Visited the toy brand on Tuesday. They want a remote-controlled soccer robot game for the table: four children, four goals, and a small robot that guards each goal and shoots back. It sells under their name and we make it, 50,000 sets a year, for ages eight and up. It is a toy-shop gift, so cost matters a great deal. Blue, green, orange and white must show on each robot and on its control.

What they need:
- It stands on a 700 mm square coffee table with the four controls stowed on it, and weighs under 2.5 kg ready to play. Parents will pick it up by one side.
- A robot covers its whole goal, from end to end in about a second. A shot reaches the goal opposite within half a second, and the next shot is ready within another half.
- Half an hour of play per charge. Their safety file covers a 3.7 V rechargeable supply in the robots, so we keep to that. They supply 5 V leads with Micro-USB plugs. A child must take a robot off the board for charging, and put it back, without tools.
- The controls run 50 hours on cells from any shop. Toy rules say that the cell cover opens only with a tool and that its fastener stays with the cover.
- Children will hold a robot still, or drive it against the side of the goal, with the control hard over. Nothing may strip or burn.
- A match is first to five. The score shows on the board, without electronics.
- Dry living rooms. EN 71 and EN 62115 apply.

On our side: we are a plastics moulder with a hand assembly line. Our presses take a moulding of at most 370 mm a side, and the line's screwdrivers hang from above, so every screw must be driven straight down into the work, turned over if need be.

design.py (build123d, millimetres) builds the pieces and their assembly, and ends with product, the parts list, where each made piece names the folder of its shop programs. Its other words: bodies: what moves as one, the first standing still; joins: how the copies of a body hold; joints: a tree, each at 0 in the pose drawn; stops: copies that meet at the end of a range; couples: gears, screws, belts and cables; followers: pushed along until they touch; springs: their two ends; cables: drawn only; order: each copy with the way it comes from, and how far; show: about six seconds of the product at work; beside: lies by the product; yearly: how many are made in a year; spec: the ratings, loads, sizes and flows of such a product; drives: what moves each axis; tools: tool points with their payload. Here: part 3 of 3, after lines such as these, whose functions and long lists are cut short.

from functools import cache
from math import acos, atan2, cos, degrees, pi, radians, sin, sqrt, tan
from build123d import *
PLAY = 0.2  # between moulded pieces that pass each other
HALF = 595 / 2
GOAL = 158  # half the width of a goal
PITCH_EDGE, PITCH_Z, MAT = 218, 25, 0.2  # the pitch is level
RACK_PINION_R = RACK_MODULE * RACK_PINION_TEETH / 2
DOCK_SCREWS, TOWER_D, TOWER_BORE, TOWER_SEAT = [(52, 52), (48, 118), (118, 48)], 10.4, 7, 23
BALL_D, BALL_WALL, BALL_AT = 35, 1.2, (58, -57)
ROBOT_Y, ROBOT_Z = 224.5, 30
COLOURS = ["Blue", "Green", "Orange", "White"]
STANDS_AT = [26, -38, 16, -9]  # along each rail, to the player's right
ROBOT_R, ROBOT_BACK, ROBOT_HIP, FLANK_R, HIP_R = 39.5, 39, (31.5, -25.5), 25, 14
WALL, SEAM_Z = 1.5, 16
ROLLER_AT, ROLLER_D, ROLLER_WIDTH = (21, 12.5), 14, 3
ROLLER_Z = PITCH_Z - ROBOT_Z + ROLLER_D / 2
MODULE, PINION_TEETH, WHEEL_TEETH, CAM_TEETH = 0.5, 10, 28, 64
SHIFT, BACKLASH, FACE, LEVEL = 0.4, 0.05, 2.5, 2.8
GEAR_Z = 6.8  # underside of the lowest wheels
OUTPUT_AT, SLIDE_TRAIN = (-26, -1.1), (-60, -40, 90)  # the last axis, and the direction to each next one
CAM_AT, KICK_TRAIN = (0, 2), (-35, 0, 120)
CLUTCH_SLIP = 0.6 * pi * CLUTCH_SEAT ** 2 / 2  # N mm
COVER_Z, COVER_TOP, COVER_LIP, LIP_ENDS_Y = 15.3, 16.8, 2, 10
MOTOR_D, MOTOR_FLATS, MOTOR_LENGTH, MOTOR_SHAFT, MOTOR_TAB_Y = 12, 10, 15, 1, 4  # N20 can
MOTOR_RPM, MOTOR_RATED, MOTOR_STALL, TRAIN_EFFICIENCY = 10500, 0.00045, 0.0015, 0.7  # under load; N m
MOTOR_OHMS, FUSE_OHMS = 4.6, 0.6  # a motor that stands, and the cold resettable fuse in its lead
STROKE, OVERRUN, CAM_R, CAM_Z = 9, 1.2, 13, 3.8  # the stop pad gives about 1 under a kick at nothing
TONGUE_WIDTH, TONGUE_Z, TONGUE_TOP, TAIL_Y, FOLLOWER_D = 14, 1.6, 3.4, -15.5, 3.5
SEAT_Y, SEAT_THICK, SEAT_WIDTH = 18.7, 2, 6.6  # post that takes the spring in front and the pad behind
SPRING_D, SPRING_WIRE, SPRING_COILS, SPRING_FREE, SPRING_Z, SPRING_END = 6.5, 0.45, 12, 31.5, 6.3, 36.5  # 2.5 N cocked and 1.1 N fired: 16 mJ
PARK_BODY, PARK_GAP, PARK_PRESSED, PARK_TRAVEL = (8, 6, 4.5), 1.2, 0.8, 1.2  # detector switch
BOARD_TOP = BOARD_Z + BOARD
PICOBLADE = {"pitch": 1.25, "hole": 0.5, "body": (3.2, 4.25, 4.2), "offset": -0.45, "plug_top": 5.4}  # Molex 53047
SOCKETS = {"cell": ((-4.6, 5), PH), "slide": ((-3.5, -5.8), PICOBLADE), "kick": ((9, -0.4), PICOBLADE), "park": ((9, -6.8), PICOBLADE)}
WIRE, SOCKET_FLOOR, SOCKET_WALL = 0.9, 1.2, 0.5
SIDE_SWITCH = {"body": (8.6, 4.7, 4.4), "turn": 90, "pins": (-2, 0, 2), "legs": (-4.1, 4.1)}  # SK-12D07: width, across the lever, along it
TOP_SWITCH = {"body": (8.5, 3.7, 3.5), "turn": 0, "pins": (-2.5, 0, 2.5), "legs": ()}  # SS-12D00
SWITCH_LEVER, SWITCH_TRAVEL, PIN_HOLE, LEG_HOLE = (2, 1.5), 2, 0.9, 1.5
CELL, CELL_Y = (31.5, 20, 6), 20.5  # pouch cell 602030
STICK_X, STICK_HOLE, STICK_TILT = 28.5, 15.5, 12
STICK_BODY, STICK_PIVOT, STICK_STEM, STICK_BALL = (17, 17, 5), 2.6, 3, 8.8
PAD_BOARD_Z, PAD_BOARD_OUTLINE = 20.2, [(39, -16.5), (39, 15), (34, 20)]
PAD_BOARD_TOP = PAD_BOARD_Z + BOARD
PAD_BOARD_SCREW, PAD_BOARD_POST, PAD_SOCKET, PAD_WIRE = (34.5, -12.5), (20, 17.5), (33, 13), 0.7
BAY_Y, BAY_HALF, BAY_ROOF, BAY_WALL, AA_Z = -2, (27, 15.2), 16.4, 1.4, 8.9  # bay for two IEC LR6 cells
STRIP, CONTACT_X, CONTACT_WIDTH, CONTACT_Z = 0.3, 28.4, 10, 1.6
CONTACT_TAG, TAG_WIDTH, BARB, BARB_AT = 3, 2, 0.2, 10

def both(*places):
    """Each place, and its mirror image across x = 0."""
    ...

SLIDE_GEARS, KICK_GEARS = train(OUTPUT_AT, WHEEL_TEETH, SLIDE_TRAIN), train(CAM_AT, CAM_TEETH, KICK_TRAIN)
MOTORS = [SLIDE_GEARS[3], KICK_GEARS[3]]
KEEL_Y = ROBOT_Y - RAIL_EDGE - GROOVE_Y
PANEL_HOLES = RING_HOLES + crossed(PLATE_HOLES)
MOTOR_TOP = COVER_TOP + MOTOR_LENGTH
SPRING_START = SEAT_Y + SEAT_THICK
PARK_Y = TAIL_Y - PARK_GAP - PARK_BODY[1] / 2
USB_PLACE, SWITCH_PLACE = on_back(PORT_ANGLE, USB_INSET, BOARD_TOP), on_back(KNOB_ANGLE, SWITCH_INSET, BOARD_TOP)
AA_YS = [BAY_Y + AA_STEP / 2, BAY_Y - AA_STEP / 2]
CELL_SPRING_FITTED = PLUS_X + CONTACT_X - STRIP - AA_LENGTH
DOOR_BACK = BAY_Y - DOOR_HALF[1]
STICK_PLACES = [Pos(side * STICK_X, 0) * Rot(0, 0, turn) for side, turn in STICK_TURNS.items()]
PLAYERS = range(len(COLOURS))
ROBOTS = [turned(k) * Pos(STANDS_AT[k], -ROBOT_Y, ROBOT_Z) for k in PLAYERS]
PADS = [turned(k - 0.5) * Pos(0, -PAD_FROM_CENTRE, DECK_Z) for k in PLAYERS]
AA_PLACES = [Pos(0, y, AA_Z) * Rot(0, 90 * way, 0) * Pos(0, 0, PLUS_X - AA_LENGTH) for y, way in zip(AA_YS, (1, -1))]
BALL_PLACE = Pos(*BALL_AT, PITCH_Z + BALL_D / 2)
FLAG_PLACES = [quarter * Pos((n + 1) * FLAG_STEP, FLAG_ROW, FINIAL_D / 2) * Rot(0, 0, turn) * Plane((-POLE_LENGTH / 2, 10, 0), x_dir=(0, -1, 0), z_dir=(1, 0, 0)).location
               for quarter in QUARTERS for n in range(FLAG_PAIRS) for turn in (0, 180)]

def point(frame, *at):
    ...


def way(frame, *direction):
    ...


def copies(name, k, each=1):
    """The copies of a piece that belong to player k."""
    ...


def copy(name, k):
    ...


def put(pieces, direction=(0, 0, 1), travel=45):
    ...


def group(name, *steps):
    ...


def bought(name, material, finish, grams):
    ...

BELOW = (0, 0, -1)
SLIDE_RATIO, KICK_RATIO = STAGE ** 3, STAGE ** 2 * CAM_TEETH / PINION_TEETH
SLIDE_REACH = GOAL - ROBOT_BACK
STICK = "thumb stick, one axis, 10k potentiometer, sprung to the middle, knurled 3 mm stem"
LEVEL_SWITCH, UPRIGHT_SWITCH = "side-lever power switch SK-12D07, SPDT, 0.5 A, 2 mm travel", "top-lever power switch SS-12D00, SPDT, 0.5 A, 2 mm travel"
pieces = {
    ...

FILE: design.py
    "Wire plug": bought("PicoBlade plug, 2 poles, 1.25 mm, keyed, 1 A", "PA6", "white plastic", 0.04),
    "Stick unit": bought(STICK, "zinc steel", "black plastic", 2),
    "Stick stem": bought(STICK, "acetal (POM)", "#e9e9ec plastic", 0.5),
    "Pad switch": bought(UPRIGHT_SWITCH, "zinc steel", "zinc steel", 0.24),
    "Pad switch lever": bought(UPRIGHT_SWITCH, "acetal (POM)", "black plastic", 0.05),
    "Lamp": bought("red LED 3 mm, 2 V 5 mA", "epoxy", "#b01020 plastic", 0.1),
    "AA cell": {"bought": "CELL AA", "grams": 23},
}
bodies, joins, joints, couples, followers, springs, stops, drives, tools, cables, order = {"arena": []}, [], [], [], [], [], [], [], [], [], []


def joint(name, kind, on, members, frame, at, axis, **more):
    """A body and the joint that carries it, both of one name."""
    bodies[name] = members
    joints.append({"name": name, "type": kind, "on": on, "moves": name, "at": point(frame, *at), "axis": way(frame, *axis), **more})


def wire(body, frame, colour, *through, d=WIRE):
    cables.append({"d": d, "finish": f"{colour} plastic", "through": [[body, point(frame, *at), way(frame, *heading)] for at, heading in through]})


def robot_wires(body, frame):
    """Four pairs, from motors, cell and park switch down into their plugs."""
    tab, arch = MOTOR_TOP + 1.2, BOARD_TOP + PICOBLADE["plug_top"] + 4
    for side, colour in ((1, "red"), (-1, "black")):
        plug = {name: ((x, y + side * kind["pitch"] / 2, BOARD_TOP + kind["plug_top"]), BELOW) for name, ((x, y), kind) in SOCKETS.items()}
        for name, ((x, y), _), heading in zip(("slide", "kick"), MOTORS, (1, -1)):
            wire(body, frame, colour, ((x, y + side * MOTOR_TAB_Y, tab), (heading, -side * 0.5, 0)), plug[name])
        end, lead = -CELL[0] / 2, CELL_Y - 6.5 + side
        wire(body, frame, colour, ((end, lead, COVER_TOP + 2.5), (-1, 0, 0)), ((end - 4.5, lead - 1.5, COVER_TOP + 7.5), (0, -0.3, 1)),
             ((-8.5, lead - 8, arch + 1.3), (1, -0.4, 0)), plug["cell"])
        wire(body, frame, colour, ((side * 2, PARK_Y - 2, WALL + PARK_BODY[2] + 2), (0, 0, 1)), ((side * 1.2, PARK_Y - 2, COVER_Z), (0, 0, 1)),
             ((6, PARK_Y + 0.6 - side * 0.7, COVER_TOP + 3), (0.8, 0.6, 0)), ((17 + side * 0.6, -10.2, BOARD_TOP + 1), (0, 0, 1)),
             ((13, -8.5 + side * 0.6, arch), (-1, 0.4, 0)), plug["park"])


def add_robot(k):
    frame, colour, name = ROBOTS[k], COLOURS[k], COLOURS[k].lower()
    cap, chassis, striker, knob = (f"{colour} {part}-1" for part in ("cap", "chassis", "striker", "knob"))
    cover, board, rail, cam, spring, pad, cell = (copy(part, k) for part in ("Gear cover", "Robot board", "Rail", "Cam gear", "Kick spring", "Stop pad", "Pouch cell"))
    output, shaft, rack_pinion, park, plunger = (copy(part, k) for part in ("Output gear", "Output shaft", "Rack pinion", "Park switch", "Park plunger"))
    hub, ring, usb, switch, lever = (copy(part, k) for part in ("Clutch hub", "Clutch ring", "USB socket", "Robot switch", "Robot switch lever"))
    motors, rotors, pinions, rollers, axles, bushes = (copies(part, k, 2) for part in ("Motor", "Motor rotor", "Motor pinion", "Roller", "Roller pin", "Bush"))
    sockets, plugs = ([copy(f"Cell {part}", k), *copies(f"Wire {part}", k, 3)] for part in ("socket", "plug"))
    gears, pins = copies("Step gear", k, 4), [*copies("Long gear pin", k, 2), *copies("Short gear pin", k, 2), copy("Cam pin", k)]
    cover_screws, board_screws, cap_screws = copies("Cover screw", k, 2), copies("Board screw", k, 2), copies("Cap screw", k, 3)
    slide, kick, up = f"{name} slide", f"{name} kick", (0, 0, 1)

    joint(slide, "slide", "arena", [chassis, cap, cover, board, spring, pad, cell, park, usb, switch, *motors, *axles, *bushes, *pins, *sockets, *plugs, *cover_screws, *board_screws, *cap_screws],
          frame, (0, KEEL_Y, PITCH_Z - ROBOT_Z), (1, 0, 0), range=[-SLIDE_REACH - STANDS_AT[k], SLIDE_REACH - STANDS_AT[k]])
    joint(f"{name} output", "hinge", slide, [output, ring, hub, shaft, rack_pinion], frame, (*OUTPUT_AT, 0), up)
    joint(kick, "hinge", slide, [cam], frame, (*CAM_AT, GEAR_Z), up)
    couples.append({"follows": f"{name} output", "drive": slide, "ratio": -degrees(1 / RACK_PINION_R), "between": [rack_pinion, rail]})
    for n, (drive, led, wheel, teeth, layout) in enumerate(((slide, f"{name} output", output, WHEEL_TEETH, SLIDE_GEARS), (kick, kick, cam, CAM_TEETH, KICK_GEARS))):
        for stage, members in enumerate(([gears[2 * n]], [gears[2 * n + 1]], [pinions[n], rotors[n]]), 1):
            body = f"{drive} motor" if stage == 3 else f"{drive} gear {stage}"
            joint(body, "hinge", slide, members, frame, (*layout[stage][0], GEAR_Z + stage * LEVEL), up)
            couples.append({"follows": body, "drive": led, "ratio": -teeth / PINION_TEETH, "between": [members[0], wheel]})
            led, wheel, teeth = body, members[0], WHEEL_TEETH
    for n, at in enumerate(both(ROLLER_AT)):
        joint(f"{name} roller {n + 1}", "hinge", slide, [rollers[n]], frame, (*at, ROLLER_Z), (0, 1, 0))
        couples.append({"follows": f"{name} roller {n + 1}", "drive": slide, "between": [rollers[n], copy("Pitch mat", (k + (STANDS_AT[k] + at[0] > 0)) % 4)], "friction": True})  # it runs on over the next mat too
    joint(f"{name} striker", "slide", slide, [striker], frame, (0, SEAT_Y, TONGUE_TOP), (0, 1, 0), range=[0, STROKE])
    joint(f"{name} park switch", "slide", slide, [plunger], frame, (0, PARK_Y, WALL + PARK_BODY[2] / 2), (0, 1, 0), range=[PARK_PRESSED - PARK_TRAVEL, PARK_PRESSED])
    joint(f"{name} power", "slide", slide, [lever, knob], frame * SWITCH_PLACE, (0, 0, SIDE_SWITCH["body"][1] / 2), (1, 0, 0), range=[-SWITCH_TRAVEL, 0], holds_by=[lever, switch])
    followers.append({"joint": f"{name} striker", "between": [striker, cam], "toward": 1})
    followers.append({"joint": f"{name} park switch", "between": [plunger, striker], "toward": 1})
    stops.append({"joint": f"{name} striker", "at": STROKE, "between": [striker, pad]})
    springs.append({"copy": spring, "from": [slide, point(frame, 0, SPRING_START, SPRING_Z)], "to": [f"{name} striker", point(frame, 0, SPRING_END, SPRING_Z)]})
    joins.extend([[pad, chassis, "glue"], [cell, cover, "glue"]])  # by self-adhesive tape, which is not drawn
    joins.extend([[hub, shaft, "press"], [ring, hub, "press"], [ring, output, "press"], [rack_pinion, shaft, "press"], [knob, lever, "press"], *[[bush, chassis, "press"] for bush in bushes],
                  *[[pinion, rotor, "press"] for pinion, rotor in zip(pinions, rotors)], *[[part, board, "solder"] for part in (usb, switch, *sockets)]])
    joins.extend([plug, socket, "press"] for plug, socket in zip(plugs, sockets))  # held by their contacts and friction locks

    push = lambda torque: round(torque * SLIDE_RATIO * TRAIN_EFFICIENCY / RACK_PINION_R * 1000, 2)
    twist = lambda torque: round(torque * KICK_RATIO * TRAIN_EFFICIENCY, 4)
    drives.append({"joint": slide, "by": [motors[0], rotors[0]], "rated": push(MOTOR_RATED), "peak": round(CLUTCH_SLIP / RACK_PINION_R, 2), "speed": round(MOTOR_RPM / SLIDE_RATIO / 60 * 2 * pi * RACK_PINION_R)})
    drives.append({"joint": kick, "by": [motors[1], rotors[1]], "rated": twist(MOTOR_RATED), "peak": twist(MOTOR_STALL * MOTOR_OHMS / (MOTOR_OHMS + FUSE_OHMS)), "speed": round(MOTOR_RPM / KICK_RATIO * 6)})
    tools.append({"on": striker, "at": point(frame, 0, ROBOT_R, PITCH_Z + BALL_D / 2 - ROBOT_Z), "payload_kg": 0.005})
    robot_wires(slide, frame)

    ahead, back = way(frame, 0, 1, 0), way(frame * SWITCH_PLACE, 0, -1, 0)
    return [
        *[group(f"{name} axle {n + 1}", put(axles[n]), put(rollers[n], ahead, 12)) for n in (0, 1)],
        *[group(f"{name} motor {n + 1}", put([motors[n], rotors[n]]), put(pinions[n], BELOW, 10)) for n in (0, 1)],
        group(f"{name} clutch", put(hub), put(ring, travel=8), put(output, travel=10)),
        group(f"{name} board", put(board), put([usb, *sockets]), put([switch, lever]), put(knob, back, 10)),
        group(f"{name} robot", put(chassis), put(bushes[0]), put(bushes[1], BELOW, 10), put(pins), put(f"@{name} axle 1"), put(f"@{name} axle 2"), put(pad), put(striker), put(spring), put([park, plunger]),
              put(f"@{name} clutch"), put(shaft), put(rack_pinion, BELOW, 20),  # pressed on while the shaft's head lies open to an anvil
              put(cam), put(gears[0::2]), put(gears[1::2]), put(cover), put(cover_screws),
              put(f"@{name} motor 1"), put(f"@{name} motor 2"), put(cell), put(f"@{name} board"), put(board_screws), put(plugs),
              put(cap), put(cap_screws[:2]), put(cap_screws[2], BELOW)),
        # The robot is rolled on over the end of the loose rail, keel in the groove and hooks under the lip; the rail then clips in between the docks.
        group(f"{name} goal", put(rail), put(f"@{name} robot", way(frame, -1, 0, 0), GOAL + ROBOT_R + STANDS_AT[k])),
    ]

def add_pad(k):
    frame, name = PADS[k], COLOURS[k].lower()
    top, bottom, door, board, switch, lever, lamp, bridge = (copy(part, k) for part in ("Pad top", "Pad bottom", "Battery door", "Pad board", "Pad switch", "Pad switch lever", "Lamp", "Bridge contact"))
    units, stems, contacts, coils, cells = (copies(part, k, 2) for part in ("Stick unit", "Stick stem", "Cell contact", "Cell spring", "AA cell"))
    socket, plug = (copy(f"Wire {part}", 3 * len(ROBOTS) + k) for part in ("socket", "plug"))
    insert = copy("Door insert", k)
    caps = copies(f"{COLOURS[k]} stick cap", 0, 2)
    for n, hand in enumerate(("left", "right")):
        joint(f"{name} {hand} stick", "hinge", "arena", [stems[n], caps[n]], frame * STICK_PLACES[n], (0, 0, PAD_BOARD_TOP + STICK_PIVOT), (0, 1, 0), range=[-STICK_TILT, STICK_TILT], holds_by="hand")  # the unit's own spring returns it
    joint(f"{name} pad power", "slide", "arena", [lever], frame, (0, 0, PAD_BOARD_TOP + TOP_SWITCH["body"][2]), (1, 0, 0), range=[-SWITCH_TRAVEL, 0], holds_by=[lever, switch])
    joins.extend([[bottom, copy("Corner dock", k), "rests"], *[[cap, stem, "press"] for cap, stem in zip(caps, stems)],
                  *[[part, board, "solder"] for part in (switch, lamp, socket, *units)], *[[part, bottom, "press"] for part in (bridge, insert, *contacts)], [plug, socket, "press"],
                  [coils[0], bridge, "solder"], [coils[1], contacts[1], "solder"]])
    springs.extend({"copy": coil, "from": ["arena", point(frame * place, 0, 0, -CELL_SPRING_FITTED)], "to": ["arena", point(frame * place, 0, 0, 0)]} for coil, place in zip(coils, AA_PLACES))
    tag = BAY_ROOF + CONTACT_TAG - 0.7
    edge, plug_top = PAD_BOARD_OUTLINE[0][0], PAD_BOARD_TOP + PICOBLADE["plug_top"]
    for colour, y, side in zip(("red", "black"), AA_YS, (1, -1)):  # from the tags round the board's edge into the plug
        lead_y = PAD_SOCKET[1] + side * PICOBLADE["pitch"] / 2
        wire("arena", frame, colour, ((CONTACT_X, y, tag), (1, 0.3, -0.1)), ((edge - 2 - side, lead_y - 3.5, tag - 2), (0.6, 1, 0)), ((edge + 2.5, lead_y, PAD_BOARD_TOP + 1), (0, 0, 1)),
             ((PAD_SOCKET[0] + 3 * PAD_WIRE, lead_y, plug_top + 3 * PAD_WIRE), (-1, 0, 0)), ((PAD_SOCKET[0], lead_y, plug_top), BELOW), d=PAD_WIRE)
    swing = {"at": point(frame, 0, DOOR_BACK + PLAY, 0), "axis": way(frame, -1, 0, 0), "angle": 25}
    return [
        group(f"{name} pad board", put(board), put([lamp, socket]), put([switch, lever]), put([units[0], stems[0]]), put([units[1], stems[1]])),
        group(f"{name} bridge", put(bridge), put(coils[0], way(frame, 1, 0, 0), 8)),
        group(f"{name} minus", put(contacts[1]), put(coils[1], way(frame, -1, 0, 0), 8)),
        group(f"{name} pad", put(bottom), put(insert), put(contacts[0], BELOW, 25), put(f"@{name} minus", BELOW, 25), put(f"@{name} bridge", BELOW, 25),
              put(f"@{name} pad board"), put(copies("Pad board screw", k, 2)), put(plug), put(top), put(copies("Pad screw", k, 4), BELOW),
              put(caps, travel=15), put(cells, BELOW, 25), {**put(door, way(frame, 0, 1, -1), 30), "turn": swing}, put(copy("Door screw", k), BELOW, 15)),
    ]


for k in PLAYERS:
    order += add_robot(k) + add_pad(k)
for k in range(4):
    joins += [[copy("Pitch mat", k), copy("Base panel", k), "glue"], *[[copy(part, k), copy("Corner dock", (k + n) % 4), how] for part, how in (("Fence", "rests"), ("Rail", "snap")) for n in (0, 1)]]
joins.append(["Ball top-1", "Ball bottom-1", "weld"])  # ultrasonically
BALL_RUN = ROBOT_Y - ROBOT_R - BALL_D / 2
joint("ball", "slide", "arena", ["Ball top-1", "Ball bottom-1"], BALL_PLACE, (0, 0, 0), (1, 0, 0), range=[-BALL_RUN - BALL_AT[0], BALL_RUN - BALL_AT[0]], loose=True)
flags = copies("Flag", 0, len(FLAG_PLACES))
order += [
    put(flags),
    put(["Centre ring-1", *copies("Seam plate", 0, 4)]),
    *[put(panel) for panel in copies("Base panel", 0, 4)],
    put(copies("Pitch screw", 0, 4 * len(PANEL_HOLES))),
    *[put(mat) for mat in copies("Pitch mat", 0, 4)],
    put(copies("Corner dock", 0, 4), travel=80),
    put(copies("Dock screw", 0, 4 * len(DOCK_SCREWS)), BELOW, 35),
    *[put(f"@{COLOURS[k].lower()} goal", travel=60) for k in PLAYERS],
    put(copies("Fence", 0, 4), travel=60),
    *[put(f"@{COLOURS[k].lower()} pad") for k in PLAYERS],
    group("ball", put("Ball bottom-1"), put("Ball top-1")),
    put("@ball"),
]

AT_GREEN, AT_WHITE = BALL_RUN - BALL_AT[0], -BALL_RUN - BALL_AT[0]
show = [
    {"move": {"green slide": BALL_AT[1] - STANDS_AT[1], "blue slide": -130, "orange slide": 90, "white slide": -80, "ball": AT_GREEN, "blue left stick": -STICK_TILT, "white left stick": -STICK_TILT}, "seconds": 1.4},
    {"move": {"green kick": 45, "ball": AT_GREEN - 3 * STROKE, "green right stick": STICK_TILT}, "seconds": 0.3, "steady": True},
    {"move": {"green kick": 360, "ball": AT_WHITE, "white slide": -BALL_AT[1] - STANDS_AT[3], "blue slide": 80, "orange slide": -120, "green right stick": 0, "blue left stick": STICK_TILT, "white left stick": STICK_TILT}, "seconds": 1.6},
    {"move": {"white kick": 45, "ball": AT_WHITE + 3 * STROKE, "white right stick": STICK_TILT}, "seconds": 0.3, "steady": True},
    {"move": {"white kick": 360, "blue kick": 360, "orange kick": 360, "ball": 0, "green slide": 130, "blue slide": -40, "orange slide": 40, "white right stick": 0, "white left stick": 0}, "seconds": 1.5},
    {"move": {"green slide": 0, "blue slide": 0, "orange slide": 0, "white slide": 0, "blue left stick": 0}, "seconds": 1},
]

product = {
    "name": "Four-player radio-controlled robot soccer game",
    "yearly": 50000,
    "pieces": pieces,
    "bodies": bodies,
    "joins": joins,
    "joints": joints,
    "stops": stops,
    "couples": couples,
    "followers": followers,
    "springs": springs,
    "drives": drives,
    "tools": tools,
    # Each robot: the 3.7 V cell (3 A at most) reaches socket J1 by the "cell" pair; the slide switch works transistors Q1 and Q7, which feed the 3.7 V motor rail (1.6 A peak)
    # and the 3.0 V regulator of the radio controller (30 mA). Slide motor, 0.8 A stalled: H-bridge Q3 to Q6 with Q8 and Q9, fuse F1, socket J2, "slide" pair; the controller reads shunt R9
    # and drops that direction after 0.3 s over 0.45 A. Kick motor, 0.8 A stalled: transistor Q2, fuse F2, socket J3, "kick" pair. F1 and F2 are resettable: they hold 0.25 A and trip at 0.5 A.
    # Park switch: an input of the controller, socket J4, "park" pair. USB, 5 V 0.15 A: charger U3. The slide switch cuts both drives.
    # Each gamepad: two AA cells, 3 V 30 mA, reach socket J1 by a red and a black lead with a keyed plug, and pass fuse F1; sticks, switch and lamp are soldered to the board.
    "cables": cables,
    "order": order,
    "show": show,
    "beside": flags,
    "spec": {
        "size": [2 * HALF, 2 * HALF, None],
        "grams": 2070 + 8 * 23,
        "volts": 3.7,
        "run_hours": 0.5,
    },
}
